**Kick-off: 12 kV metering panel**

Factories and small utilities that buy power at 10 kV need billing-grade measurement, and want to take the whole measuring set out for checking. We will build an indoor, air-insulated, metal-clad switchgear panel with a withdrawable metering truck: 300 a year, at a works cost below €9,000 without the energy meters.

**Ratings (IEC 62271-200)**
- 12 kV, 50 Hz; 630 A through the truck, 1250 A along the row
- 25 kA for 4 s, 63 kA peak; 42 kV for one minute, 75 kV impulse
- 120 mm of air round bare live parts, or insulation
- Current 600/5 A, class 0.2S; voltage 10000/√3 to 100/√3 V, class 0.2

**Room**
- 800 mm wide, in a row; neighbours will copy our frame and busbar positions
- At most 1700 mm deep, 2600 mm high and 800 kg, delivered by crane
- M12 foundation bolts 630 mm across, 880 mm along
- Cable opening 530 × 450 mm, centred 560 mm behind the front bolts; control cables rise at the left edge, 220 mm ahead of them
- Damp substations with cold nights

**Customers' trolleys**
- Two guide pins, Ø17 × 20 mm, 490 mm apart, 520 mm above the floor
- Trucks 650 mm over the wheels, 685 mm over the latches

**Operation**
- One person moves the truck between test and connected positions, door shut, with at most 100 N of hand force
- No movement unless the upstream breaker is open; a tool release if auxiliary power fails
- Live contacts cover themselves when the truck is away. Busbar side and cable side can each be padlocked, and opened alone for tests
- IP4X outside, IP2X between compartments
- Arc gases leave upward

We are a switchgear works with sheet-metal, welding, painting, machining, busbar, resin, winding and wiring shops. Outside suppliers do castings, forgings, mouldings, rubber, springs, plating and electrical components.

The designer's answer:

**What has to fit in 800 mm**

Three phases share the width with earthed steel on both sides. With copper bars 50 mm wide at a pitch of 210 mm, there is 160 mm between phases and 163 mm from the outer bar to the side sheet. That covers the 120 mm of air, so 210 mm becomes the pitch for contacts, transformers and bars.

The trolley pins at 520 mm put the truck above the floor. I set its deck at 570 mm and give the space below and behind to the cables. The busbars go at the top rear and the meters in a box at the top front. That makes four compartments, with a contact wall 775 mm behind the frame's front between truck and copper.

The busbars could hang one above another in one plane, but then the riser to the top bar would run into the two below it. I step each phase 124 mm back and 240 mm down, so every riser goes up in front of the next bar. The bars and risers are sleeved there as well.

**Distance between test and connected**

The fixed contact's tip must stand clear of an earthed shutter, and the truck's contact clear of the shutter's other face. Engagement 23 mm, air 125 mm, shutter 2 mm and a further 50 mm add up to a travel of 200 mm.

Seventy-two contact fingers pressed with 25 N each, on a 10° lead-in with friction 0.2, need 72 × 25 × (0.18 + 0.2) = 684 N, say 700 N. A plain lever at 100 N would have to sweep 7 × 200 = 1400 mm. I take a screw, Tr22 × 5, which needs 40 turns. Its torque, with friction 0.15, is 700 N × (9.75 mm × 0.24 + 12 mm × 0.15) ≈ 2.9 N m, or 23 N at a crank radius of 125 mm. The lead angle of 4.7° is below the friction angle of about 8.5°, so the truck stays where it is left. The thread is left-handed, so that clockwise drives inward.

The screw pushes against a cross beam, whose two sprung tongues lock into the door posts. A rod on each tongue passes through a keyhole in the chassis. Its neck lies in the keyhole only at the test position, so the beam cannot be unlatched with the truck racked in. A sprung bolt blocks the screw in both end positions. A magnet draws it only when the upstream breaker is open, the truck door shut and the lower door bolted. Without power, a screwdriver through a knock-out beside the crank port turns the magnet's release.

**Covering live contacts**

One plate over both contact rows would bare both at once, and the brief wants each side alone. I use two shutters, one rising and one sinking. Wedges on the truck spread two levers on each side. The levers have arms of 70 and 270 mm, so a roller rise of 38.6 mm gives 149 mm of shutter travel. When the contacts reach the shutters, after 50 mm, these have moved about 128 mm and their edges are some 30 mm clear. The levers only push the shutters' links, so either shutter also opens by hand, and a hasp takes a padlock for each.

**Carrying current through a moving joint**

Risers and cable bars are 50 × 8 mm copper: 1.6 A/mm² at 630 A, and 2.0 across the 11 mm hole for the sensor post. The CT's Ø22 primary, 380 mm², carries 66 A/mm² in a fault and warms by about 66² × 4 × 0.021 / 3.45 ≈ 106 K in 4 s. The busbars are 80 × 10 mm. At 63 kA the middle riser is thrown sideways with 0.2 × 63² × 420/210 ≈ 1590 N over the 420 mm that all three risers share. Its bolted ends also bear part of the busbars' force, 0.2 × 63² × 800/270 ≈ 2350 N a panel. Whether these joints, the contact boxes and the wall bushings hold has to be worked out before the short-circuit test.

Each joint is a Ø35 contact in a tulip of twelve fingers. The tulip's cage floats on its arm, because six rigid contacts would never all line up. The fixed contacts sit in epoxy boxes that pass through the wall. That wall is stainless steel, as is the bushing plate in the left side, so that no magnetic ring closes round a phase.

On the truck, three CTs and three VTs stand on two plates between side cheeks, with the fuses behind the VTs. The lower live blocks come within about 106 mm of the wedges, so a polycarbonate hood screens them. Under the truck, two copper jaws grip an earth strip from the test to the connected position.

**What €9,000 decides**

A welded, painted frame costs jigs, straightening and paint. I fold the shell from 2 mm galvanised DX51D and rivet it, flush on the sides where panels touch. The posts double as wire ducts. Only doors, rear covers, header, shutters and the truck's front are painted DC01. Repeats save tooling: one contact box serves six places, one busbar all three phases, one shutter both rows, one lever four places.

Sheet parts are laser-cut and folded, so holes cost little and each flange needs room for the brake. Bars are sawn, drilled and bent. Contact boxes, at 1800 a year, justify a heated resin mould, and the 21,600 fingers a blanking die. Screw, contacts and wheels are turned. Meters, test blocks, terminals, breakers, fuses, plug, locks, hinges, switches, heaters, indicator and toughened panes are bought.

**Heat, damp and arcs**

Two 100 W heaters and a humidity probe are meant to deal with cold nights. Each high-voltage compartment has a roof flap held by steel bolts along the front and two M3 nylon bolts. The nylon breaks and the flap folds along a row of slots. I estimate 1.5 to 4.5 kPa for this, against 12 kPa or more for doors and covers. The panes in the two high-voltage doors are 5 mm toughened glass: plain glass cracks at a temperature difference of about 40 K, toughened glass at about 200 K.

**Putting it together**

Floor, posts, sill, lintel and deck come first, then the front sides, the contact wall with its boxes, the rear sides and the copper. Rails and shutters follow, then the instrument box, roof and rear covers. The truck is built on the bench and rolled in, and then the doors go on.

**Check against the brief**

- Width: met, 800 mm. Only wall bushings, their bolt heads, busbars, control bars and grommets reach into the neighbour's openings.
- Depth: met, 1540 mm over the header, of 1700. Height: met, 2320 mm, of 2600.
- Mass: about 700 kg by estimate, of 800, to be weighed. Four M16 eyes straddle the centre of mass with the truck connected or taken out. Connected, the front pair carries 700 × (843 − 605)/305 ≈ 550 kg, and DIN 580 allows each eye 500 kg at 45°; the lifting beams' rivets have yet to be worked out. In the test position it lies almost under the front pair, so the panel must not be lifted like that. A plate on the roof between the rear eyes forbids it, and we deliver the panel with the truck connected, where the sprung bolt blocks the screw.
- Foundation, cable and control openings: met. The bolt slots lie 630 mm across and 880 mm along, the 530 × 450 mm opening is centred 560 mm behind the front ones, and the control notch 220 mm ahead of them.
- Trolley: met. Sockets Ø18 × 24 mm stand 490 mm apart at 520 mm; the truck measures 650 and 685 mm and, with its latches drawn in, passes a 656 mm opening.
- Air: met on the drawing, with 125 mm from fixed contact to shut shutter; closer places are insulated. The 42 and 75 kV are to be tested.
- 630 and 1250 A, 25 kA and 63 kA: to be tested.
- Metering classes: to be tested.
- Hand force: 23 N calculated, plus about 2 N for the earth jaws' friction of 2 × 135 × 0.2 = 54 N, against 100 N; to be tested.
- Door-shut racking, breaker interlock and tool release: provided, to be tested.
- Separate shutters and padlocks: met. That the springs always close the shutters is to be tested.
- IP4X, IP2X, condensation and arc venting: to be tested.
- Works cost: not costed. Parts and hours must be priced against the €9,000 before release. The riveted shell and repeated parts serve it.

Some weak spots stay open. The right side has open windows and the busbars stand out on the left, so both ends of a row need a cover before the busbars go live. We must draw both and deliver them with each row. The left one must reach at least 330 mm out from the side, as the bars stand out 210 mm and need 120 mm of air. The upper rear cover is only bolted, without a switch. It must get the same one as the lower cover, wired in series. The truck's terminal strip is full, so this takes two more terminals, and a way for the cable up the rear side. There is no earthing switch. The earth bar has a ball stud for a portable earthing set, but the cable bars and busbars have none, so the set can't be used yet. Theirs need insulating caps that pass the voltage tests, as the rearmost busbar has no room for a stud and 120 mm of air behind it. A padlocked shutter does not block the crank, so the padlocks must come off first. The crank must get a clutch that slips at twice the torque worked out above, so that a locked shutter's levers stop the truck instead of bending. Whether levers and studs bear the 1400 N that it lets through must be worked out, then tested with each shutter padlocked. Studs and bollards welded into finished sheet need their coating touched up by hand.

The model that follows doesn't have the end covers, the upper cover's switch, the live bars' ball studs and the clutch yet. Each keeps someone from harm, so its release waits for all of them.

design.py (build123d, millimetres) builds the pieces and their assembly, and ends with product, the parts list, where each made piece names the folder of its shop programs. Part 1 of 8:

FILE: design.py
"""x runs to the right from the middle, y rearward from the frame's front face, z up from the floor."""

import itertools
from functools import cache, partial
from math import cos, dist, radians, sin, sqrt, tan

from build123d import *


RIGHT, LEFT, REAR, FRONT, UP, DOWN = (1, 0, 0), (-1, 0, 0), (0, 1, 0), (0, -1, 0), (0, 0, 1), (0, 0, -1)
CUT = Mode.SUBTRACT

# ---------------------------------------------------------------- Sizes

# Cabinet
WIDTH, DEPTH, HEIGHT = 800, 1450, 2300
T, T_PLATE = 2, 3  # sheet and plate; bends have an inside radius of one thickness
BEND, PLATE_BEND = 2 * T, 2 * T_PLATE
HALF = WIDTH / 2
INNER = HALF - T
FLAT = INNER - BEND  # where the side flanges of a full-width pan begin
LIP, LIP_HOLE = 35, 20  # a riveted flange, and its row of holes
ROOF_Z, SEAM_Y, SEAM_LIP, REAR_LIP = 2250, 780, 40, 45
SEAM_Z = (LIP + 10, ROOF_Z - LIP - 5)
OPENING, POST_DEPTH = 328, 330  # half the width between the posts
SILL_Z, DECK_Z, LINTEL_Z = 460, 570, 1555
BAY_X, BAY_Y = 369, (395, 735)  # inner wall of the truck bay
BAFFLE_Y, BAFFLE_DROP = 293, 116
BUS_WINDOW, HAND_HOLE = ((820, 1290), (1275, 2170)), ((480, 650), (1290, 1490))
DUCT_WINDOW, LAP = ((105, 265), (700, 1440)), 32
BUS_FLOOR_Z, BUS_SLOPE, BUS_BACK_Y, BUS_BACK_Z = 1003, 258, 1335, 1268
BUS_HATCH = ((-300, 300), (1380, 2100))
VENTS = {"truck": (320, (592, 772)), "busbar": (320, (897, 1285)), "cable": (360, (1339, 1434))}  # roof openings: half width, and span along y
FLAP_BOLT, FLAP_FOLD, FLAP_LAP, FLAP_WING = 22, 10, 12, 26  # steel bolts and fold lie before the opening
SHEAR_ARM = {"truck": 22, "busbar": 100, "cable": 15}  # from the fold to the nylon bolts
FOLD_SLOTS, FOLD_SLOT, FOLD_WEB = 6, 3, 5
LIFT_Y, LIFT_LIP, LIFT_THICK = (550, 855), 50, 4
EYE_X, EYE_Y = 368, (538, 843)  # they straddle the centre of mass: y 695 with the truck out, 605 with it racked in
LIFT_PLATE, LIFT_PLATE_Y = (240, 50), 832  # the notice between the rear eyes
COUPLING = ((150, 820), (150, 1320), (1400, 300), (1400, 1000), (1400, 1900), (150, 2000))  # y and z of the M10 bolts to the next panel or the row's end cover
BEAM_WIDTH, BEARER_Y, CLEAT_Y, CLEAT_Z = 80, 600, 990, 170
COVER_Z, COVER_HEIGHT, COVER_RISE, COVER_WING = (10, 1125), 1114, 20, 30
COVER_SWITCH_X, COVER_SWITCH_Z, COVER_SWITCH, COVER_BUSH, COVER_NUT = 335, 22, (18, 26, 36), (10, 10), (14, 3)  # the switch behind the lower cover
ANCHOR_X, ANCHOR_Y, ANCHOR_SLOT = 315, (420, 1300), (24, 14)
CABLE_HOLE, CABLE_HOLE_Y = (530, 450), DEPTH + COVER_RISE - 490
WIRE_NOTCH, WIRE_NOTCH_Y = (50, 230), 200
CABLE_Y, CABLE_D, GROMMET_HOLE, WIRE_HOLE = 950, 36, 60, 40
DOCK_X, DOCK_Z, DOCK_PITCH, DOCK_MOUTH, DOCK_BORE = 245, 520, 56, 30, 18
DOCK, DOCK_DEPTH, DOCK_TAP = (76, 40, 30), 24, 14
HEATER_PITCH, HEATER_BODY, LEAD_HOLE = 180, (150, 50), 16

# Instrument box and header
BOX_Z, BOX_DEPTH, BOX_BROW, BOX_KERB = 1600, 500, 75, 28
BOX_PORT = ((255, 345), (1655, 1720))
BLIND_HOLE, GROMMET_ROOM = 50, 24  # the grommets on the left lie in the next panel's larger openings
LID_HATCH = ((-300, 300), (70, 260))  # over the control supply bars
CONTROL_D, CONTROL_SLEEVE_D, CONTROL_LENGTH, CONTROL_PITCH, CONTROL_DROP = 8, 10, WIDTH - 2, 30, 52  # the bars, and how far they run under the lid
RACK_X, RACK, RACK_FOOT = 355, (36, 64, 70), 100  # their terminal
BOARD_Y, BOARD_Z = 360, (1645, 2285)  # mounting plate
METER_X, METER_Z, TEST_BLOCK_Z, TRUNK_Z, HAT_Z = 120, 2115, 1860, 1775, 1690
HAT_LENGTH, HAT_DEPTH = 640, 7.5
METER, TEST_BLOCK, METER_WAYS, METER_PITCH = (170, 290), (170, 56), 10, 15
TERMINAL_X, TERMINAL_WAYS = {"mains": -108, "truck": 150, "signal": 280}, {"mains": 20, "truck": 26, "signal": 8}
TERMINAL_PITCH, TERMINAL_HEIGHT = 6.2, 56
BREAKER_X, BREAKER_POLES, POLE_PITCH, BREAKER_HEIGHT = (-280, -240, -8), (2, 2, 3), 18, 84  # for the indicator, the heaters and the VTs
TRUNK, TRUNK_SLOT, MOUTH_RISE = (40, 80), 10, 20  # the duct; the wires in it and all terminals' mouths stand equally far off the plate
SOCKET_X, SOCKET_Y = 235, 66
SOCKET, SOCKET_SPAN, PLUG, PLUG_SPAN, PLUG_NECK, PLUG_THROAT = (100, 34), (-16, 38), (110, 44), (17, 86), (75, 62), 60
HEADER_Z, HEADER_HEIGHT, HEADER_FOOT, HEADER_BROW = 2250, 70, 34, 70

# Doors
DOOR_X, DOOR_Y, DOOR_GAP, DOOR_SWING = (-365, 385), -30, 2, 110
DOOR_Z = {"lower": (12, 476), "truck": (556, 1588), "instrument": (1608, 2246)}
HINGE_Z = {"lower": (94, 394), "truck": (624, 1070, 1516), "instrument": (1680, 2174)}
LOCK_Z = {"lower": (72, 404), "truck": (620, 1068, 1516), "instrument": (1680, 2178)}
HINGE_X, HINGE_Y, HINGE_LENGTH, HINGE_D = -374, -24, 60, 12
LOCK_X, LOCK_THREAD, CAM_REACH, CAM_WIDTH = 355, 22, 35, 20
STOP_Z, STOP_PITCH, STOP = {"lower": 361, "truck": 1471}, 25, (16, 40)
BUFFER_Z, BUFFER_D = (1731, 2127), 12
STAY_PIN, STAY_POST = (-254, -14), (-130, 40)  # studs on the instrument door and on the box floor
SEAL_WIDTH, SEAL_THICK = 8, 3
STIFFENER_LENGTH, STIFFENER_PITCH = 660, 340
BOND_X, BOND_Z, BOND_SPAN = (-342, -335), {"lower": 150, "truck": 760, "instrument": 1960}, 160  # earth studs on frame and door
GRILLE_Z = {"lower": 319, "truck": 1169}
GRILLE_PITCH, GRILLE_FLATS, GRILLE_COLUMNS, GRILLE_ROWS = 24, 19, 12, 7
GRILLE_PANE, GLASS = (320, 200), 5
WINDOW, WINDOW_Z, WINDOW_PANE = (510, 210), 2063, (540, 240)
CLAMP_LENGTH, CLAMP_PITCH, CLAMP_FOOT = 190, 140, 12
INDICATOR, INDICATOR_CUT, INDICATOR_Z = (150, 220), (122, 182), 1783
PORT, PORT_THICK, PORT_D, PORT_TRAVEL = (102, 72), 8, 30, 32
SOLENOID, SOLENOID_CUT, SOLENOID_X, SOLENOID_Z = (72, 100), (60, 84), 246, 349
SOLENOID_TIP_X, SOLENOID_BOLT_Y, SOLENOID_BOLT_Z, SOLENOID_TRAVEL = OPENING - 6, 29, 331, 16
TITLE_STEPS = ((233, 0), (233, -12), (203, -14), (195, -27), (161, -31), (138, -50))
MIMIC, MIMIC_Z = (126, 200), 1431
ORDERS, ORDERS_X, ORDERS_Z = (130, 210), -296, 1469
NOTICE, NOTICE_X, NOTICE_Z, TAG, TAG_Z = (102, 150), 323, 1206, (52, 70), 1213
WARNING, WARNING_Z = (140, 120), 119

# Primary circuit
PEAK_KA = 63  # the bars that bear it are hard drawn, EN 13601 R300
PHASE_PITCH, ROW_PITCH, LOWER_ROW = 210, 275, 865
PHASES = (-PHASE_PITCH, 0, PHASE_PITCH)
UPPER_ROW = LOWER_ROW + ROW_PITCH
WALL_Y, WALL_Z = SEAM_Y - T, (DECK_Z - LIP, 1300)  # rear face of the contact wall
LEDGE, LEDGE_HOLE, LEDGE_LENGTH = 24, 14, WIDTH - 2 * SEAM_LIP - 1  # the bolted flanges of contact wall and partition, which keep 125 from the branches
SPOUT_D, SPOUT_REACH, SPOUT_SEAT = 126, 58, 155  # contact box
FLANGE, FLANGE_THICK, FLANGE_PITCH = 150, 25, 120
CONTACT_D, CONTACT_LENGTH, CONTACT_FOOT, CONTACT_BORE = 35, 85, 38, 24
BRANCH_WIDTH, BRANCH_THICK, BRANCH_KNEE, BRANCH_SLANT = 50, 8, 1300, 60
BAR_EDGE, BAR_CORNER, BAR_BEND = 1.5, 10, 16  # radii of the bars' drawn edges, of their ends, and of their bends
BRANCH_Y = WALL_Y + SPOUT_SEAT  # rear face of the bars in the contact boxes
BUS_WIDTH, BUS_THICK, BUS_X, BUS_STEP = 80, 10, (-610, 270), (124, -240)
BUSHING_D, BUSHING_ENDS, BUSHING_SHEDS = 140, (-125, 105), (-113, -90, -67, -44, -21, 45, 69, 93)
JOGGLE_X, JOGGLE_ANGLE, SHRINK_WALL, BARE_LAP = -465, 15, 2, 70  # the left end steps back to lap on the next panel's bar; the sleeves leave the laps bare
BUSES = [(BRANCH_Y + k * BUS_STEP[0], 2040 + k * BUS_STEP[1]) for k in range(3)]
BAR_HOLE, BAR_END, BAR_PITCH = 13.5, 20, 40  # DIN 43673
TERMINAL_Z, SENSOR_Z, SENSOR_LENGTH, SENSOR_TAP, SENSOR_WEB = 540, 680, 140, 22, 4
EARTH_WIDTH, EARTH_THICK, EARTH_X, EARTH_Y, EARTH_Z = 40, 6, -120, 690, 100
EARTH_BALL_X, EARTH_BALL, EARTH_BALL_SHANK = 105, (25, 35), 22  # the ball: its diameter, and its middle's height over the earth bar
STRIP_WIDTH, STRIP_THICK, STRIP_Y, STRIP_NOSE = 30, 10, (405, 765), (18, 24)  # the nose: its width at the tip, and its length
RISER_Y = (706, 757)  # where the riser lies in the deck

# Chassis
TRAVEL, SCREW_Z = 200, 616
TRACK, WHEEL_D, WHEEL_FLANGE_D, WHEEL_Y, AXLE_Z = 650, 36, 48, (80, 400), 613  # the flanges reach down the rails' bend, and guide the truck within 0.5
AXLE_D, AXLE_STUD, AXLE_HEAD_D, AXLE_HOLE, WHEEL_RECESS = 14, 21, 20, 10.2, (22, 5)
AXLE_KEY, AXLE_PILOT = (8.1, 7), (8.3, 10)  # the socket for an 8 key and its pilot hole: across and deep
WHEEL_BORE, WHEEL_BUSH = 16, 15
RAIL_X, RAIL_Y, RAIL_THICK = (270, 309, 326), (6, 690), 4
RAIL_LIP, RAIL_LIP_Y, WHEEL_LIFT = 23, 345, 1
TRAY_X, TRAY_Y, TRAY_Z = 300, (55, 425), (586, 642)
ANGLE, ANGLE_WALL = 50, 4
SLOT_X, SLOT_BACK, SLOT_PITCH, SLOT_WIDTH = (260, 280), (20, 45.5), 275, 13
BAR_LENGTH, BAR_DEPTH, BAR_HEIGHT = 652, 25, 40  # the latch beam's tube
BAR_Y = TRAY_Y[0] - BAR_DEPTH / 2
SHELF_X, SHELF_THICK = (115, 160, 290), 5
TRUCK_STOP, TRUCK_STOP_X = (16, 15, 10), 279
TONGUE_X, TONGUE, NOSE, NOSE_LEAD, LATCH_TRAVEL = (160, 322, 342.5), (20, 30), (12, 30), 2, 18
GRIP_X, GRIP_PITCH, GRIP_D, GRIP_SEAT = 220, 80, 10, 4
GRIP_SEAT_D, GRIP_SCREW_HOLE = 11, 5.8  # ISO 273 medium and coarse: the bent handle's legs may stand 0.8 off their pitch
SEAT_X, SPRING_POCKET, POCKET_D = (110, 130), 8, 16
LATCH_SPRING = dict(wire=1.3, outer=15, active_coils=8, free_length=60)  # 20 N latched, 45 N drawn in
LOCK_ROD_D, LOCK_NECK_D, LOCK_LEAD, LOCK_EYE = 20, 13, 1, 24
LOCK_STUD_D, LOCK_STUD, LOCK_TOMMY = 12, 18, 6  # its threaded end, and the cross hole by which it is tightened
SCREW_D, SCREW_LEAD, SCREW_Y, JOURNAL_D, TAIL_D, SQUARE = 22, 5, (-5, 470), 18, 16, 14  # Tr22 x 5 left-hand
NUT_Y, NUT_LENGTH, NUT_BLOCK, GUARD_GAP = 102, 35, (65, 45), 1.5
GUARD_X = NUT_BLOCK[0] / 2 + GUARD_GAP + T_PLATE
MAGNET_X, MAGNET_Y, MAGNET_WIDTH, BLOCKING_D, BLOCKING_DEPTH, BLOCKING_STROKE = (-68, -12), 78, 30, 8, 7, 8
KEYWAY = (21, 9)  # the blocking bolt seats at the end of the travel, and one and two turns before it
RELEASE_X, RELEASE_D, RELEASE_SKIN = -32, 8, 0.4  # the magnet's emergency release, the holes in line with it, and the knock-out in the port bezel
CATCH_X, CATCH_Y, CATCH_Z, CATCH_BOSS, CATCH_REACH, CATCH_BARB, CATCH_SWING = -85, 16, 626, 10, 34, 8, 15
STRIKER_WIDTH, STRIKER_SPAN, STRIKER_HEIGHT = 60, 18, 44
COLLAR_D, COLLAR_LENGTH, THRUST, BUSH_D, BUSH_FLANGE = 30, 14, 3, 24, 2
SWITCH_Y, BOBBIN_D, BOBBIN_LENGTH, BOBBIN_RAMP = 325, 16, 24, 5
SWITCH_X = GUARD_X + BOBBIN_D / 2  # the cam slides along the screw guard, which backs it against the plungers
SWITCH_STROKE, CAM_PRESS, DOOR_PRESS = 6, 2.5, 3.5  # the contacts make after 1.5
SHOE_Y, SHOE_BAR, SHOE_PITCH, SHOE_BEND, SHOE_FIXING = 140, 12, 48, 22, (34, 64)  # its bow, the square bar, the legs' distance, and their bolts behind the bow
SHOE_ROOT, SHOE_REACH, SHOE_TOE, SHOE_SET = 72, 230, (22, 4), 0.7  # the last: degrees that the jaws are bent further than they sit
CRANK_RADIUS, CRANK_LENGTH, CRANK_SOCKET, CRANK_D, CRANK_ROD, CRANK_BEND, CRANK_GRIP = 125, 216, 86, 28, 12, 18, 63

# Truck
CHEEK_X, CHEEK_Y, CHEEK_STEP, CHEEK_LIP, TRUCK_TOP = 292, 170, 730, 27, 1480
PANEL_X, PANEL_Y, PANEL_Z, PANEL_NOTCH = 320, 10, 645, (12, 20)
SLING_D, SLING_HOLE = 30, (360, 678)
BOLLARD_Y, BOLLARD_Z, BOLLARD_SPIGOT, BOLLARD_NECK, BOLLARD_HEAD = 180, 1455, 12, (20, 14), (36, 6)  # neck and head: diameter and length
MOUNT_Y, MOUNT_Z = 85, (780, 1182)  # face that the transformers stand on; the two plates meet at the second height
MOUNT_FACE = MOUNT_Y - T_PLATE
CAST_WIDTH, CAST_HEIGHT, FOOT_X = 150, 220, 45
CT_Z, CT_LENGTH, CT_FOOT, CT_AXIS, CT_BOLTS, CT_PAD, PRIMARY_D = LOWER_ROW + ROW_PITCH / 2, 290, 115, 100, (44, 76), (28, 92), 22
CT_CORE, CT_WINDING = (70, 110, 60), 5  # bore, outside, width; build of the secondary
VT_Z, VT_LENGTH, VT_FOOT, VT_AXIS, VT_BAND = 1345, 260, 105, 124.5, (19, 0.5)
VT_LIMB, VT_WINDOW, VT_COIL = (56, 34), (52, 130), (70, 80, 88, 120, 100)  # coil: four diameters and the length
TAIL_WIRE, TAIL_Z = 3, 60  # the windings' sleeved ends
TAIL_X = {"secondary": (VT_COIL[0] + VT_COIL[1]) / 4, "earthed": -VT_COIL[2] / 2 - 2}
BLOCK_WIDTH, BLOCK_THICK = 50, 12
BLOCK_Y = MOUNT_Y + CAST_HEIGHT
ARM_Y, ARM_TAPS, SLEEVE_D = BLOCK_Y + BLOCK_THICK, {12: 29, 8: 16}, 50
TULIP_LENGTH, TULIP_HEEL, OVERLAP, FINGERS, FINGER_THICK = 48, 20, 23, 12, 4
TULIP_Y = BRANCH_Y - BRANCH_THICK - CONTACT_LENGTH + OVERLAP - TRAVEL - TULIP_LENGTH
GARTER_R, GARTER_D, GARTER_WIRE, GARTER_AT = 32.5, 5, 1, (9, 39)
FINGER_NOSE, FINGER_RAMP, FINGER_LEAD, FINGER_DROP = (31, 40), 5, 10, 0.25  # the nose's flat, the length and angle of its lead-in, and the play over the cage
CAGE_ROOT, CAGE_BORE, CAGE_SPIGOT = 24, 15, (12, T_PLATE + 0.3)
FUSE_CAP_D, FUSE_CAP, FUSE_BODY, FUSE_RISE = 45, 33, 192, 30  # IEC 60282-1
CLIP_Z = (1205, 1205 + FUSE_BODY + FUSE_CAP)
CLIP_THICK = 0.8
HOOD_Y, HOOD_Z, FUSE_HATCH = (130, 413), (CHEEK_STEP + 2, 1002), ((-250, 250), (1180, 1458))
HATCH_BAR = (25, 10, FUSE_HATCH[1][1] - FUSE_HATCH[1][0])
GLAND_X, GLAND_Y, GLAND_THREAD = -260, 48, 25
HOSE_BORE, HOSE_D, HOSE_GRIP, ELBOW_BEND, ELBOW_RISE, ELBOW_REACH = 23, 31, 18, 30, 42, 52
PLUG_TRAVEL, CRADLE_LENGTH = BOX_Z - PLUG_SPAN[1] - TRUCK_TOP - T_PLATE, 80  # from the socket down into its cradle
KEEPER_Y, KEEPER_Z, KEEPER_ARM, KEEPER_TAIL, KEEPER_WIDTH, KEEPER_SWING = 102, 1514, 48, 28, 20, 18

# Shutters
SHUTTER_Y, SHUTTER_HEIGHT = 713, 124
ROD_X, ROD_Y, ROD_D, ROD_TOP, ROD_TAP = 298, 731, 12, 1435, 16
GUIDE_HEIGHT, GUIDE_BORE, GUIDE = 120, ROD_D + 0.5, (35, 2 * (ROD_Y - SHUTTER_Y - T))
LEVER, ROLLER_ARM, LEVER_SWING, LEVER_THICK, PIVOT_Y = 270, 70, 16, 5, 420
ROLLER_D, WEDGE_Z, WEDGE_X, WEDGE_Y, WEDGE_NOSE, WEDGE_ANGLE, SPACER_D, SPACER_Z = 20, 725, (308, 316), (265, 483, 497), 10, 35, 25, 710
ROLLER_RISE = 2 * ROLLER_ARM * sin(radians(LEVER_SWING))
SHUTTER_LIFT = 2 * LEVER * sin(radians(LEVER_SWING))
PIVOT_X, PIVOT_RISE = BAY_X - LEVER_THICK, (WEDGE_NOSE + ROLLER_D + ROLLER_RISE) / 2
STUDS = {"Short stud": 3, "Middle stud": 13, "Long stud": 31}  # how far each holds its lever, link or roller off
STUD_SPIGOT, STUD_D, STUD_BODY, END_PLAY = 8, 10, 16, 0.2
SHUTTER_SPRING = dict(wire=1.4, outer=18, active_coils=45, free_length=350)  # 21 N with the shutter closed
LINK_WIDTH, LINK_PITCH, LINK_SHANK, LINK_SLOT = 22, 50, (13, 33), (STUD_D + 2, STUD_D + 0.1)
PADLOCK_D, HASP_X, HASP_EDGE, HASP_REACH, HASP_GAP = 9, PHASE_PITCH / 2, 11, 22, 2  # from a hole to the edges and to the hasp's web; the hasp's gap behind the shutters
SHUTTER_BOND = (PHASE_PITCH / 2, 45)  # its earth stud passes between two spouts
LEVER_WIDTH, REST_PIN = 24, (10, 40)
YOKE_Y = (PIVOT_Y + LEVER * cos(radians(LEVER_SWING)), PIVOT_Y + LEVER)  # the lever's tip wanders between these
SHUTTER_Z = {"upper": UPPER_ROW, "lower": LOWER_ROW}
SHUTTERS = {  # the way it opens, and the studs at pivot, roller and shutter
    "upper": dict(way=1, pivot="Long stud", roller="Middle stud", pin="Middle stud"),
    "lower": dict(way=-1, pivot="Middle stud", roller="Long stud", pin="Long stud"),
}

# Standard parts
CLEAR = {3: 3.4, 4: 4.5, 5: 5.5, 6: 6.6, 8: 9, 10: 11, 12: 13.5, 16: 17.5}
CLOSE_FIT = {10: 10.2, 12: 12.2}  # where a bolt locates a primary contact
HEXAGON = {3: (5.5, 2, 2.4), 4: (7, 2.8, 3.2), 5: (8, 3.5, 4.7), 6: (10, 4, 5.2), 8: (13, 5.3, 6.8), 10: (16, 6.4, 8.4), 12: (18, 7.5, 10.8), 16: (24, 10, 14.8)}  # flats, head, nut
BUTTON = {3: (5.7, 1.65, 2), 4: (7.6, 2.2, 2.5), 5: (9.5, 2.75, 3), 6: (10.5, 3.3, 4), 8: (14, 4.4, 5)}  # head, height, key
CAP = {5: (8.5, 4), 6: (10, 5), 10: (16, 8)}  # head, key
WASHER, CONICAL = (13, 24, 2.5), {10: (10.5, 23, 2.5), 12: (13, 29, 3)}  # M12; DIN 6796, pressed flat
CLINCH = {5: (6.4, 8.7, 2), 6: (8.7, 11, 4)}  # shank, body, height
E_CLIP = {8: (16, 1), 9: (18.5, 1.1)}
INSERT = {5: (10, 14, 5, 10), 8: (14, 21, 8, 15), 10: (20, 28, 10, 21), "seat": (30, 55, 10, 21), "inlet": (14, 28, 8, 15), "head": (20, 36, 10, 21)}  # diameter, length, thread and its depth
SOLDER_CUP = (TAIL_WIRE + 0.1, 6)  # in the floor of an insert that takes a lead
TERMINAL_RISE = 8  # the M5 inserts stand out of the resin, for ring lugs
LUG, STUD_FOOT = 1, (14, 1)  # room for a ring lug; the flange of a weld stud
TIE_MOUNT, TIE_SLOT, TIE_BRIDGE = (20, 4.5), (9, 3), 6
EDGE, RUNNING = 0.5, 0.06  # chamfer of turned parts; play of their journals
RIVET_HOLE, RIVET_SINK = 5, 7.6


# ---------------------------------------------------------------- Places


def opposite(way):
    return tuple(-v for v in way)


def about(middle, size):
    return middle - size / 2, middle + size / 2


def grown(span, by):
    return span[0] - by, span[1] + by


def spread(first, last, count):
    return [first + (last - first) * k / (count - 1) for k in range(count)]


def ways(count, pitch):
    return spread(*about(0, (count - 1) * pitch), count)


def seat(way, x, y, z):
    """A place whose z axis points the given way."""
    return Plane((x, y, z), x_dir=REAR if way[0] else RIGHT, z_dir=way).location


def row(way, *coordinates):
    """Places at every combination of the x, y and z given."""
    return [seat(way, *point) for point in itertools.product(*(c if isinstance(c, (tuple, list)) else [c] for c in coordinates))]


def both(way, x, y, z):
    """A row on the right, then its mirror image on the left."""
    return row(way, x, y, z) + row((-way[0], *way[1:]), -x, y, z)


def right(places):
    return [p for p in places if p.position.X > 0]


def left(places):
    return [p for p in places if p.position.X < 0]


def raised(places, by):
    return [p * Pos(0, 0, by) for p in places]


def behind(places, grip):
    """Where the nuts sit for screws at these places."""
    return [p * Pos(0, 0, -grip) * Rot(180, 0, 0) for p in places]


def local(places, at):
    """The places as a piece that stands at at has them."""
    return [at.inverse() * p for p in places]


def on_each(places, pattern):
    return [p * q for p in places for q in pattern]


# Shell
FLOOR_AT, DECK_AT, ROOF_AT = Pos(0, 0, 0), Pos(0, 0, DECK_Z), Pos(0, 0, ROOF_Z)
RIGHT_AT, LEFT_AT = Pos(HALF, 0, 0), Pos(-HALF, 0, 0)
SILL_AT, LINTEL_AT, BAFFLE_AT = Pos(0, 0, SILL_Z), Pos(0, 0, LINTEL_Z), Pos(0, BAFFLE_Y, BOX_Z)
WALL_AT, PARTITION_AT = Pos(0, WALL_Y, WALL_Z[0]), Pos(0, WALL_Y - T, WALL_Z[1])
BUS_FLOOR_AT, BUS_BACK_AT = Pos(0, WALL_Y, BUS_FLOOR_Z), Pos(0, BUS_BACK_Y, BUS_BACK_Z)
BUS_HATCH_AT = Pos(0, BUS_BACK_Y + T, sum(BUS_HATCH[1]) / 2)
GLAND_PLATE_AT = Pos(0, CABLE_HOLE_Y, T)
BEAM_PLACES = [seat(DOWN, 0, BEARER_Y, DECK_Z - T), seat(REAR, 0, CLEAT_Y, CLEAT_Z), seat(FRONT, 0, DEPTH - T, COVER_Z[1])]
LIFT_BEAM_PLACES = row(DOWN, 0, LIFT_Y, ROOF_Z - T)
SENSOR_BEAM_AT = seat(REAR, 0, BRANCH_Y + SENSOR_LENGTH, SENSOR_Z)
REAR_COVER_PLACES = [Pos(0, DEPTH + COVER_RISE, z) for z in COVER_Z]
COVER_SWITCH_AT = seat(REAR, COVER_SWITCH_X, DEPTH - T, COVER_SWITCH_Z)
DUCT_COVER_PLACES = both(LEFT, OPENING, sum(DUCT_WINDOW[0]) / 2, sum(DUCT_WINDOW[1]) / 2)
FLAP_AT = {name: Pos(0, span[0], ROOF_Z) for name, (_, span) in VENTS.items()}
DOCK_PLACES = both(REAR, DOCK_X, T, DOCK_Z)
EYE_PLACES = both(UP, EYE_X, EYE_Y, ROOF_Z)
COUPLING_HOLES = [seat(RIGHT, HALF, y, z) for y, z in COUPLING]
CABLE_GROMMETS = row(UP, PHASES, CABLE_Y, T + T_PLATE)
CLEAT_PLACES = row(FRONT, PHASES, CLEAT_Y, CLEAT_Z)
CLEAT_BOLTS = behind(CLEAT_PLACES, T)
HEATER_PLACES = [Pos(130, 676, DECK_Z) * Rot(0, 0, 180), Pos(130, 540, T)]
DECK_GROMMET_AT, PROBE_AT = Pos(40, 745, DECK_Z), seat(LEFT, OPENING, 100, 250)
PROBE_FIXING = row(UP, (-28, 28), 0, 3)
PROBE_SCREWS = on_each([PROBE_AT], PROBE_FIXING)

POST_RIVETS = both(RIGHT, HALF, (LIP_HOLE, POST_DEPTH + 17), spread(50, 1550, 6))
FLOOR_RIVETS = both(RIGHT, HALF, (420, 720, 840, 1120, 1400), LIP_HOLE)
ROOF_RIVETS = both(RIGHT, HALF, (720, 1120, 1400), ROOF_Z - LIP_HOLE)
DECK_RIVETS = both(RIGHT, HALF, (390, 530, 705), DECK_Z - LIP_HOLE)
BAY_RIVETS = both(RIGHT, HALF, grown(BAY_Y, 17), spread(620, 1550, 4))
BUS_BACK_RIVETS = both(RIGHT, HALF, BUS_BACK_Y + LIP_HOLE, spread(1320, 2160, 4))
BEAM_FIXING = both(RIGHT, HALF, about(0, BEAM_WIDTH / 2), LIP_HOLE)
BEAM_RIVETS, SENSOR_BEAM_RIVETS = on_each(BEAM_PLACES, BEAM_FIXING), on_each([SENSOR_BEAM_AT], BEAM_FIXING)
LIFT_FIXING = both(RIGHT, HALF, about(0, BEAM_WIDTH / 2), (LIP_HOLE, LIFT_LIP - 11))
LIFT_RIVETS = on_each(LIFT_BEAM_PLACES, LIFT_FIXING)
BUSHING_PLATE_RIVETS = row(LEFT, -HALF, grown(BUS_WINDOW[0], 14), spread(*BUS_WINDOW[1], 3))
SILL_RIVETS = both(LEFT, OPENING - T, LIP_HOLE, (SILL_Z + 22, DECK_Z - 22))
LINTEL_RIVETS = both(LEFT, OPENING - T, LIP_HOLE, (LINTEL_Z + BOX_Z) / 2)
DECK_POST_RIVETS = both(LEFT, OPENING - T, spread(70, 300, 3), DECK_Z - LIP_HOLE)
DECK_SILL_RIVETS = row(UP, (-200, 0, 200), LIP_HOLE, DECK_Z)
ACROSS = spread(-315, 315, 4)  # fasteners of a cross seam, between the phases
BUS_FLOOR_RIVETS = row(REAR, ACROSS, BUS_BACK_Y + T, BUS_BACK_Z + 16)
ROOF_TOP_RIVETS = row(UP, ACROSS, WALL_Y - T + LIP_HOLE, ROOF_Z)
ROOF_FRONT_RIVETS = row(REAR, ACROSS, BOX_DEPTH + T, HEIGHT - LIP_HOLE)  # through the roof's upstand, the box's back and its lid
SEAM_X = HALF - 22
SEAM_BOLTS = both(FRONT, SEAM_X, WALL_Y, spread(60, 430, 3))
WALL_BOLTS = both(FRONT, SEAM_X, WALL_Y - T_PLATE, spread(610, 1270, 4))
PARTITION_BOLTS = both(FRONT, SEAM_X, WALL_Y - T, spread(1340, 2180, 4))
LEDGE_BOLTS = row(UP, ACROSS, WALL_Y + LEDGE_HOLE, WALL_Z[1] + T)
DECK_BOLTS = row(FRONT, (-315, -200, 0, 200, 315), WALL_Y - T_PLATE - T, DECK_Z - LIP_HOLE)
BUS_FLOOR_BOLTS = row(REAR, ACROSS, WALL_Y + T, BUS_FLOOR_Z - LIP_HOLE)
BUS_HATCH_BOLTS = both(REAR, BUS_HATCH[0][1] + LAP / 2, BUS_BACK_Y + 2 * T, spread(*BUS_HATCH[1], 3))
REAR_COVER_BOLTS = on_each(REAR_COVER_PLACES, both(REAR, HALF - 16, T - COVER_RISE, spread(62, COVER_HEIGHT - 62, 4)))
DUCT_SCREWS = both(LEFT, OPENING - T, grown(DUCT_WINDOW[0], LAP / 2), spread(*DUCT_WINDOW[1], 3))
FLAP_X = (-280, 0, 280)
FLAP_ROWS = {name: row(UP, FLAP_X, span[0] - FLAP_BOLT, ROOF_Z + T) for name, (_, span) in VENTS.items()}  # into the two lifting beams and the busbar back
FLAP_BOLTS = list(itertools.chain(*FLAP_ROWS.values()))
SHEAR_BOLTS = [p for name, (half, span) in VENTS.items() for p in both(UP, half + FLAP_WING / 2, span[0] - FLAP_FOLD + SHEAR_ARM[name], ROOF_Z + T)]
DOCK_SCREWS = on_each(DOCK_PLACES, row(DOWN, about(0, DOCK_PITCH), 0, -T))
GLAND_STUDS = both(UP, (CABLE_HOLE[0] + LAP) / 2, spread(*about(CABLE_HOLE_Y, CABLE_HOLE[1]), 3), 0)
HEATER_STUDS = on_each(HEATER_PLACES, row(UP, about(0, HEATER_PITCH), 0, -T))

# Instrument box
BOX_AT, LID_AT, BOX_BACK_AT = Pos(0, 0, BOX_Z), Pos(0, 0, HEIGHT), Pos(0, BOX_DEPTH, BOX_Z)
BOARD_AT, HEADER_AT = Pos(0, BOARD_Y, BOARD_Z[0]), Pos(0, 0, HEADER_Z)
LID_HATCH_AT = Pos(0, sum(LID_HATCH[1]) / 2, HEIGHT)
HAT_AT, TRUNK_AT = seat(FRONT, 0, BOARD_Y, HAT_Z), seat(FRONT, 0, BOARD_Y, TRUNK_Z)
METER_PLACES, TEST_BLOCK_PLACES = both(FRONT, METER_X, BOARD_Y, METER_Z), both(FRONT, METER_X, BOARD_Y, TEST_BLOCK_Z)
TERMINAL_PLACES = {name: HAT_AT * Pos(x, 0, HAT_DEPTH) for name, x in TERMINAL_X.items()}
BREAKER_PLACES = [HAT_AT * Pos(x, 0, HAT_DEPTH) for x in BREAKER_X]
TRUNK_SLOTS = ways(42, METER_PITCH)
SOCKET_AT = seat(DOWN, SOCKET_X, SOCKET_Y, BOX_Z)
RACK_AT = seat(DOWN, RACK_X, LID_HATCH_AT.position.Y, HEIGHT - T)
CONTROL_Y, CONTROL_Z = about(RACK_AT.position.Y, CONTROL_PITCH), RACK_AT.position.Z - CONTROL_DROP
CONTROL_BARS, CONTROL_GROMMETS = row(LEFT, RACK_X - 1, CONTROL_Y, CONTROL_Z), row(LEFT, -HALF, CONTROL_Y, CONTROL_Z)
BLIND_GROMMET_AT = seat(LEFT, -HALF, *[sum(span) / 2 for span in BOX_PORT])
WIRE_GROMMETS = both(UP, (OPENING + INNER) / 2, WIRE_NOTCH_Y, BOX_Z + T) + both(LEFT, OPENING, WIRE_NOTCH_Y, 250)

BOX_FLOOR_RIVETS = both(RIGHT, HALF, spread(60, 440, 3), BOX_Z + LIP_HOLE)
LID_RIVETS = both(RIGHT, HALF, spread(60, 440, 3), HEIGHT - LIP_HOLE)
BOX_SIDE_RIVETS = both(RIGHT, HALF, BOX_DEPTH - LIP_HOLE, spread(1700, 2200, 3))
BOARD_RIVETS = both(RIGHT, HALF, BOARD_Y + LIP_HOLE, spread(1700, 2200, 3))
BOX_BACK_RIVETS = row(REAR, ACROSS, BOX_DEPTH, BOX_Z + LIP_HOLE)
BAFFLE_RIVETS = row(UP, FLAP_X, BAFFLE_Y + LIP_HOLE, BOX_Z + T)
BOX_BOLTS = row(UP, FLAP_X, LIP_HOLE, BOX_Z + T)
LID_BOLTS = both(UP, LID_HATCH[0][1] + LAP / 2, LID_HATCH[1], HEIGHT + T)
HEADER_BOLTS = both(REAR, HALF - 25, T, (HEADER_Z + 15, HEADER_Z + 35))
METER_FIXING = [Pos(0, 155, 3), Pos(-77, -152, 3), Pos(77, -152, 3)]
TEST_BLOCK_FIXING = row(UP, (-92, 92), 0, 3)
SOCKET_FIXING = row(UP, (-65, 65), (-20, 20), 3)
METER_SCREWS = on_each(METER_PLACES, METER_FIXING) + on_each(TEST_BLOCK_PLACES, TEST_BLOCK_FIXING)
RAIL_FIXING = row(UP, (-300, -100, 300), 0, 1)
HAT_SCREWS = on_each([HAT_AT, TRUNK_AT * Pos(0, 0, 1)], RAIL_FIXING)
SOCKET_SCREWS = on_each([SOCKET_AT], SOCKET_FIXING)
RACK_FIXING = row(DOWN, 0, about(0, RACK_FOOT - 18), 0)
RACK_SCREWS = raised(on_each([RACK_AT], RACK_FIXING), T)

# Doors
INSIDE_Y = DOOR_Y + T
DOOR_AT = {door: Pos(0, DOOR_Y, z[0]) for door, z in DOOR_Z.items()}
HINGES = {door: [Pos(HINGE_X, HINGE_Y, z) for z in zs] for door, zs in HINGE_Z.items()}
LEAF_FIXING = row(FRONT, -12, -HINGE_Y - 4, (-20, 20))
KNUCKLE_FIXING = row(RIGHT, DOOR_X[0] + T - HINGE_X, 11, (-8, 8))
LEAF_SCREWS = {door: on_each(places, LEAF_FIXING) for door, places in HINGES.items()}
LEAF_NUTS = {door: behind(places, 4 + T) for door, places in LEAF_SCREWS.items()}
KNUCKLE_SCREWS = {door: on_each(places, KNUCKLE_FIXING) for door, places in HINGES.items()}
LOCKS = {door: row(FRONT, LOCK_X, DOOR_Y, zs) for door, zs in LOCK_Z.items()}
STOP_AT = {door: seat(REAR, LOCK_X, INSIDE_Y, z) for door, z in STOP_Z.items()}
BUFFER_PLACES = row(REAR, LOCK_X, INSIDE_Y, BUFFER_Z)
STOP_SCREWS = {door: row(FRONT, LOCK_X, DOOR_Y, about(STOP_Z[door], STOP_PITCH) if door in STOP_Z else BUFFER_Z) for door in DOOR_Z}
PANE_AT = {door: seat(REAR, 0, INSIDE_Y, GRILLE_Z.get(door, WINDOW_Z)) for door in DOOR_Z}
PANES = {door: GRILLE_PANE if door in GRILLE_Z else WINDOW_PANE for door in DOOR_Z}
CLAMPS = {door: on_each([at, at * Rot(0, 0, 180)], row(UP, 0, PANES[door][1] / 2, 0)) for door, at in PANE_AT.items()}
CLAMP_FIXING = row(UP, about(0, CLAMP_PITCH), CLAMP_FOOT, 0)
CLAMP_STUDS = {door: on_each(places, CLAMP_FIXING) for door, places in CLAMPS.items()}
DOOR_BONDS = {door: seat(REAR, BOND_X[1], INSIDE_Y, z + BOND_SPAN) for door, z in BOND_Z.items()}
FRAME_BONDS = {door: seat(FRONT, BOND_X[0], 0, z) for door, z in BOND_Z.items()}
SEAL_INSET = SEAL_WIDTH / 2 - 1
CROSS_SEALS = [Pos(sum(DOOR_X) / 2, 0, z) for span in DOOR_Z.values() for z in grown(span, -SEAL_INSET)]
SIDE_SEALS = {door: [Pos(x, 0, sum(span) / 2) for x in grown(DOOR_X, -SEAL_INSET)] for door, span in DOOR_Z.items()}
INDICATOR_AT, SOLENOID_AT = seat(FRONT, 0, DOOR_Y, INDICATOR_Z), seat(FRONT, SOLENOID_X, DOOR_Y, SOLENOID_Z)
PORT_AT, MIMIC_AT = seat(FRONT, 0, DOOR_Y, SCREW_Z), seat(FRONT, 0, DOOR_Y, MIMIC_Z)
RELEASE_AT = PORT_AT * Pos(RELEASE_X, 0)
PORT_SCREWS = on_each([PORT_AT], row(DOWN, about(0, PORT[0] - 18), about(0, PORT[1] - 18), -T))
MIMIC_SCREWS = on_each([MIMIC_AT], row(UP, about(0, MIMIC[0] - 14), about(0, MIMIC[1] - 16), T))
CRANK_AT = Plane((95, INSIDE_Y + CRANK_D / 2 + 2, 1700), x_dir=UP, z_dir=RIGHT).location  # stowed on the instrument door, which opens in service
CRANK_CLIPS = [CRANK_AT * Pos(0, 0, z) for z in (15, CRANK_SOCKET - 15)]
CRANK_GRIP_AT = CRANK_AT * Pos(CRANK_RADIUS, 0, CRANK_LENGTH - CRANK_GRIP)
STAY_Z = BOX_Z + T + STUDS["Long stud"]
DOOR_STUD, FLOOR_STUD = ("Short stud", Pos(*STAY_PIN, STAY_Z - STUDS["Short stud"])), ("Long stud", Pos(*STAY_POST, BOX_Z + T))
STAY_AT = Plane((*STAY_PIN, STAY_Z), x_dir=Vector(STAY_POST) - Vector(STAY_PIN)).location

# Primary circuit
SPOUT_PLACES = [p * Rot(0, 0, 180) for p in row(REAR, PHASES, WALL_Y, UPPER_ROW)] + row(REAR, PHASES, WALL_Y, LOWER_ROW)
FLANGE_FIXING = row(DOWN, about(0, FLANGE_PITCH), about(0, FLANGE_PITCH), 0)
SPOUT_INSERTS, SEAT_INSERTS = on_each(SPOUT_PLACES, FLANGE_FIXING), behind(SPOUT_PLACES, -SPOUT_SEAT)
SPOUT_BOLTS = raised(SPOUT_INSERTS, T_PLATE)
CONTACT_PLACES = raised(SEAT_INSERTS, BRANCH_THICK)
CONTACT_SEATS = raised(CONTACT_PLACES, CONTACT_FOOT)
BUSHING_PLATE_AT = Pos(-INNER, sum(BUS_WINDOW[0]) / 2, sum(BUS_WINDOW[1]) / 2)
BUSHING_PLACES = [seat(RIGHT, T_PLATE - INNER, y + BUS_THICK / 2, z) for y, z in BUSES]
BUSHING_INSERTS = on_each(BUSHING_PLACES, FLANGE_FIXING)
BUSHING_BOLTS = raised(BUSHING_INSERTS, T_PLATE)
BUS_PLACES = [Pos(0, y, z) for y, z in BUSES]
BRANCH_PLACES = [Pos(x, BRANCH_Y, UPPER_ROW) for x in PHASES]
CABLE_BAR_PLACES = [Pos(x, BRANCH_Y, LOWER_ROW) for x in PHASES]
BUS_LAPS = [p for x, (y, z) in zip(PHASES, BUSES) for p in row(REAR, x, y + BUS_THICK, about(z, BAR_PITCH))]
BUS_LAP_BACKS = behind(BUS_LAPS, BUS_THICK + BRANCH_THICK)
SENSOR_PLACES = row(FRONT, PHASES, BRANCH_Y + SENSOR_LENGTH, SENSOR_Z)
SENSOR_FEET, SENSOR_HEADS = behind(SENSOR_PLACES, 0), raised(SENSOR_PLACES, SENSOR_LENGTH)
SENSOR_FOOT_BOLTS, SENSOR_HEAD_BOLTS = raised(SENSOR_FEET, SENSOR_WEB), raised(SENSOR_HEADS, BRANCH_THICK)
SENSOR_OUTLET = row(DOWN, -SENSOR_TAP, 0, 0)
SENSOR_OUTLETS = on_each(SENSOR_PLACES, SENSOR_OUTLET)
SENSOR_SCREWS = raised(SENSOR_OUTLETS, TERMINAL_RISE + LUG)
EARTH_BAR_AT, RISER_AT, STRIP_AT = Pos(0, EARTH_Y, EARTH_Z), Pos(EARTH_X, EARTH_Y + EARTH_THICK, EARTH_Z), Pos(EARTH_X, STRIP_Y[0], DECK_Z)
EARTH_FEET = [Pos(x, EARTH_Y, T) for x in (-280, 280)]
EARTH_STUDS = on_each(EARTH_FEET, row(UP, 0, -28, -T))
EARTH_BOLTS = on_each(EARTH_FEET, row(FRONT, 0, -T_PLATE, EARTH_Z - T))
EARTH_LAPS = row(FRONT, EARTH_X, EARTH_Y, EARTH_Z) + row(UP, EARTH_X, RISER_Y[1] - BAR_END, DECK_Z + STRIP_THICK)  # the riser's foot and head
EARTH_LAP_BACKS = behind(EARTH_LAPS[:1], 2 * EARTH_THICK) + behind(EARTH_LAPS[1:], EARTH_THICK + STRIP_THICK)
STRIP_BOLTS = row(DOWN, EARTH_X, (435, 680), DECK_Z - T)
EARTH_TAP = seat(FRONT, EARTH_X - 60, EARTH_Y, EARTH_Z)  # for the wire to the instrument box
EARTH_BALL_AT = seat(REAR, EARTH_BALL_X, EARTH_Y + EARTH_THICK, EARTH_Z)
EARTH_BALL_BACK = behind([EARTH_BALL_AT], EARTH_THICK)
LAP_FACES, LAP_BACKS = BUS_LAPS + EARTH_LAPS, BUS_LAP_BACKS + EARTH_LAP_BACKS
PLAIN_LAPS, SHARED_LAPS = slice(0, 4), slice(4, 6)  # the third branch's bolts also take the next panel's busbar

# Chassis
RAIL_AT = Pos(RAIL_X[1], 0, DECK_Z)
RAIL_BOLTS = both(UP, RAIL_X[0] + 13, spread(110, 670, 3), DECK_Z + RAIL_THICK)
TRAY_AT, BAR_AT = Pos(0, TRAY_Y[0], TRAY_Z[0]), Pos(0, BAR_Y, SCREW_Z)
TRAY_FLOOR = TRAY_Z[0] + T_PLATE
SHELF_AT, GUARD_AT = BAR_AT * Pos(0, 0, -BAR_HEIGHT / 2 - SHELF_THICK), Pos(0, NUT_Y, TRAY_FLOOR)
RAIL_STOPS = both(UP, TRUCK_STOP_X, TRAY_Y[0] - T + TRUCK_STOP[1] / 2, DECK_Z + RAIL_THICK)
BEAM_STOPS = both(FRONT, TRUCK_STOP_X, TRAY_Y[0] - T, SHELF_AT.position.Z - TRUCK_STOP[1] / 2)
ANGLE_AT = Pos(TRAY_X - T_PLATE, TRAY_Y[0], TRAY_Z[1])
AXLE_PLACES = both(RIGHT, TRAY_X, WHEEL_Y, AXLE_Z)
WHEEL_BUSHES = raised(AXLE_PLACES, END_PLAY + T)
AXLE_NUTS = behind(AXLE_PLACES, T_PLATE + ANGLE_WALL)
LATCH_PLACES = [BAR_AT, BAR_AT * Rot(0, 180, 0)]
GRIP_PLACES = on_each(LATCH_PLACES, [Pos(GRIP_X, GRIP_SEAT - TONGUE[0] / 2, 0)])
GRIP_FIXING = row(REAR, about(GRIP_X, GRIP_PITCH), 2, 0)
GRIP_SCREWS = on_each(LATCH_PLACES, GRIP_FIXING)
LOCK_ROD_PLACES = both(REAR, GRIP_X, BAR_Y + TONGUE[0] / 2, SCREW_Z)
LATCH_SPRINGS = both(RIGHT, SEAT_X[1] - SPRING_POCKET, BAR_Y, SCREW_Z)
LATCH_SPRING_LENGTH = TONGUE_X[0] - SEAT_X[1] + 2 * SPRING_POCKET
SEAT_SCREWS = both(FRONT, SEAT_X[0] + 6, BAR_Y - BAR_DEPTH / 2, SCREW_Z)
THREAD_AT = seat(REAR, 0, NUT_Y, SCREW_Z)  # the screw and its nut

BUSH_AT = seat(REAR, 0, TRAY_Y[0], SCREW_Z)
THRUST_PLACES = row(REAR, 0, (TRAY_Y[0] + BUSH_FLANGE, TRAY_Y[0] - BAR_DEPTH - THRUST - END_PLAY), SCREW_Z)
FRONT_COLLAR_AT = THRUST_PLACES[1] * Pos(0, 0, -COLLAR_LENGTH)
STOP_COLLAR_AT = THREAD_AT * Pos(0, 0, NUT_LENGTH + TRAVEL)
COLLAR_PINS = on_each([FRONT_COLLAR_AT, STOP_COLLAR_AT], [seat(FRONT, 0, COLLAR_D / 2, COLLAR_LENGTH / 2)])
NUT_BOLTS = both(DOWN, 22, NUT_Y + NUT_LENGTH / 2, TRAY_Z[0])
SWITCH_ROD_AT = seat(REAR, SWITCH_X, TRAY_Y[0], SCREW_Z)
BOBBIN_AT = seat(REAR, SWITCH_X, SWITCH_Y - BOBBIN_LENGTH / 2, SCREW_Z)
SWITCH_ROD_SCREW, BOBBIN_SCREW = behind([SWITCH_ROD_AT], T), raised([BOBBIN_AT], BOBBIN_LENGTH)
DOOR_SWITCHES = [  # in the right post: the lower door's thrown bolt presses the first, the truck door's stop the second
    seat(REAR, SOLENOID_TIP_X + SOLENOID_TRAVEL + CAM_PRESS - DOOR_PRESS, SOLENOID_BOLT_Y, SOLENOID_BOLT_Z),
    seat(RIGHT, OPENING + T + SCREW_Z - TRAY_FLOOR, CAM_PRESS - DOOR_PRESS, STOP_Z["truck"]),
]
CREST_Y = about(SWITCH_Y, BOBBIN_LENGTH - 2 * BOBBIN_RAMP)
SWITCH_PLACES = [Pos(SWITCH_X + BOBBIN_D / 2, y, SCREW_Z) for y in (CREST_Y[1], CREST_Y[0] - TRAVEL)] + DOOR_SWITCHES  # test, service, lower door, truck door
PLUNGER_PLACES = [place * Pos(press - CAM_PRESS, 0, 0) for place, press in zip(SWITCH_PLACES, (CAM_PRESS, 0, 0, DOOR_PRESS))]
SWITCH_FIXING = row(DOWN, (12, 36), 0, TRAY_FLOOR - SCREW_Z)
SWITCH_SCREWS, DOOR_SWITCH_SCREWS = raised(on_each(SWITCH_PLACES[:2], SWITCH_FIXING), T_PLATE), raised(on_each(DOOR_SWITCHES, SWITCH_FIXING), T)
MAGNET_AT, MAGNET_FIXING = Pos(0, MAGNET_Y, SCREW_Z), row(DOWN, grown(MAGNET_X, -8), 0, TRAY_FLOOR - SCREW_Z)
MAGNET_SCREWS = raised(on_each([MAGNET_AT], MAGNET_FIXING), T_PLATE)
BLOCKING_SEATS = row(LEFT, -SCREW_D / 2, grown((MAGNET_Y, MAGNET_Y + TRAVEL), -SCREW_LEAD), SCREW_Z)  # test, service
CATCH_AT = seat(RIGHT, CATCH_X, CATCH_Y, CATCH_Z) * Rot(0, 0, CATCH_SWING)
CATCH_LUG_AT = seat(RIGHT, CATCH_X + LEVER_THICK / 2 + STUDS["Short stud"], CATCH_Y, CATCH_Z)
CATCH_PIVOT = ("Short stud", seat(LEFT, *CATCH_LUG_AT.position))
CATCH_REST = SCREW_Z + BAR_HEIGHT / 2 - CATCH_Z  # the beam's top, over the pivot
CATCH_LIFTER_Z = CATCH_Z + CATCH_REST / cos(radians(CATCH_SWING)) + (TRAY_Y[0] - CATCH_Y) * tan(radians(CATCH_SWING))
CATCH_STRIKER_AT = Pos(CATCH_X, INSIDE_Y, CATCH_Z - CATCH_BARB + 1)
SHOE_AT = Pos(EARTH_X, SHOE_Y, TRAY_Z[0])
SHOE_HOLES = row(UP, about(0, SHOE_PITCH), SHOE_FIXING, 0)
SHOE_BOLTS = raised(on_each([SHOE_AT], SHOE_HOLES), T_PLATE)

# Truck
CHEEK_AT, PANEL_AT = Pos(CHEEK_X, 0, TRAY_Z[1]), Pos(0, PANEL_Y, PANEL_Z)
CT_PLATE_AT, VT_PLATE_AT = (Pos(0, MOUNT_Y, z) for z in MOUNT_Z)
CHEEK_SEATS = both(UP, SLOT_X[0], (TRAY_Y[1] - SLOT_BACK[1], TRAY_Y[1] - SLOT_BACK[1] - SLOT_PITCH), TRAY_Z[1] + T_PLATE)
BOLLARD_PLACES = both(RIGHT, CHEEK_X, BOLLARD_Y, BOLLARD_Z)
CHEEK_NUTS = behind(CHEEK_SEATS, T_PLATE + ANGLE_WALL)
MOUNT_BOLTS = both(RIGHT, CHEEK_X, MOUNT_Y - 24, (820, 1140, 1220, 1440))
PANEL_SCREWS = both(FRONT, CHEEK_X - CHEEK_LIP + 9, PANEL_Y, spread(690, 1440, 3))
CT_PLACES, VT_PLACES = ([Pos(x, MOUNT_Y, z) for x in PHASES] for z in (CT_Z, VT_Z))
END_FOR_END = [Rot(0, 0, 0), Rot(0, 180, 0)]
CT_FIXING, VT_FIXING = (both(FRONT, FOOT_X, 0, (-z, z)) for z in (CT_FOOT, VT_FOOT))
CT_OUTLETS = row(FRONT, FOOT_X, 0, (-20, 20))  # S1, S2
VT_OUTLETS = row(FRONT, TAIL_X["secondary"], 0, (-TAIL_Z, TAIL_Z)) + row(FRONT, TAIL_X["earthed"], 0, -TAIL_Z)  # a, n and the primary's earthed end
VT_INLET, CORE_SEAT = row(REAR, 0, ARM_Y - MOUNT_Y, CLIP_Z[1] - VT_Z), row(FRONT, 0, 0, -45)  # the core's band is soldered on an insert, whose bolt earths it
CT_FEET, VT_FEET = on_each(CT_PLACES, CT_FIXING), on_each(VT_PLACES, VT_FIXING)
OUTLETS = on_each(CT_PLACES, CT_OUTLETS) + on_each(VT_PLACES, VT_OUTLETS)
OUTLET_SCREWS, CORE_BOLTS = raised(OUTLETS, TERMINAL_RISE + LUG), raised(on_each(VT_PLACES, CORE_SEAT), T_PLATE)
TRUCK_EARTHS = row(FRONT, PHASES, MOUNT_FACE, MOUNT_Z[1] + 22) + row(FRONT, PHASE_PITCH / 2, MOUNT_FACE, VT_Z - 25)  # for each VT's primary, and for the plug
CT_AXIS_AT, VT_AXIS_AT = Pos(0, CT_AXIS, 0), Pos(0, VT_AXIS, 0)
UPPER_BLOCKS, LOWER_BLOCKS = ([Pos(x, BLOCK_Y, CT_Z) * turn for x in PHASES] for turn in END_FOR_END)
BLOCK_SEATS = on_each(UPPER_BLOCKS + LOWER_BLOCKS, row(REAR, 0, BLOCK_THICK, CT_BOLTS))
ARM_PLACES = row(REAR, PHASES, ARM_Y, UPPER_ROW) + row(REAR, PHASES, ARM_Y, LOWER_ROW)
ARM_SEATS = behind(ARM_PLACES, BLOCK_THICK)
TULIP_PLACES = raised(ARM_PLACES, TULIP_Y - ARM_Y)
CAGE_PLACES = raised(TULIP_PLACES, TULIP_HEEL)
CAGE_SCREWS = raised(CAGE_PLACES, CAGE_SPIGOT[1])
FINGER_TURNS = [Rot(0, 0, 360 * k / FINGERS) for k in range(FINGERS)]
FINGER_PLACES = on_each(TULIP_PLACES, FINGER_TURNS)
GARTER_PLACES = on_each(TULIP_PLACES, [Pos(0, 0, z) * Rot(0, 0, 180 / FINGERS) for z in GARTER_AT])
FUSE_STOPS = row(REAR, PHASES, ARM_Y, CLIP_Z[0]) + [p * Rot(0, 0, 180) for p in row(REAR, PHASES, ARM_Y, CLIP_Z[1])]
FUSE_CLIPS = raised(FUSE_STOPS, T)
FUSE_SCREWS = raised(FUSE_CLIPS, CLIP_THICK)
FUSE_PLACES = [Pos(x, ARM_Y + T + FUSE_RISE, sum(CLIP_Z) / 2) for x in PHASES]
LOWER_HOOD_AT, UPPER_HOOD_AT = (Pos(0, HOOD_Y[1], z) for z in HOOD_Z)
FUSE_HATCH_AT = Pos(0, HOOD_Y[1], sum(FUSE_HATCH[1]) / 2)
HOOD_SCREWS = both(RIGHT, CHEEK_X + T_PLATE, CHEEK_Y - 20, (780, 960, 1050, 1400))
FUSE_HATCH_BOLTS = both(REAR, FUSE_HATCH[0][1] + 16, HOOD_Y[1] + T_PLATE, grown(FUSE_HATCH[1], -20))
HATCH_BARS = both(UP, FUSE_HATCH_BOLTS[0].position.X, HOOD_Y[1] - T_PLATE - HATCH_BAR[1] / 2, FUSE_HATCH_AT.position.Z)
GLAND_AT, CRADLE_AT = Pos(GLAND_X, GLAND_Y, TRUCK_TOP), Pos(SOCKET_X, SOCKET_Y, TRUCK_TOP)
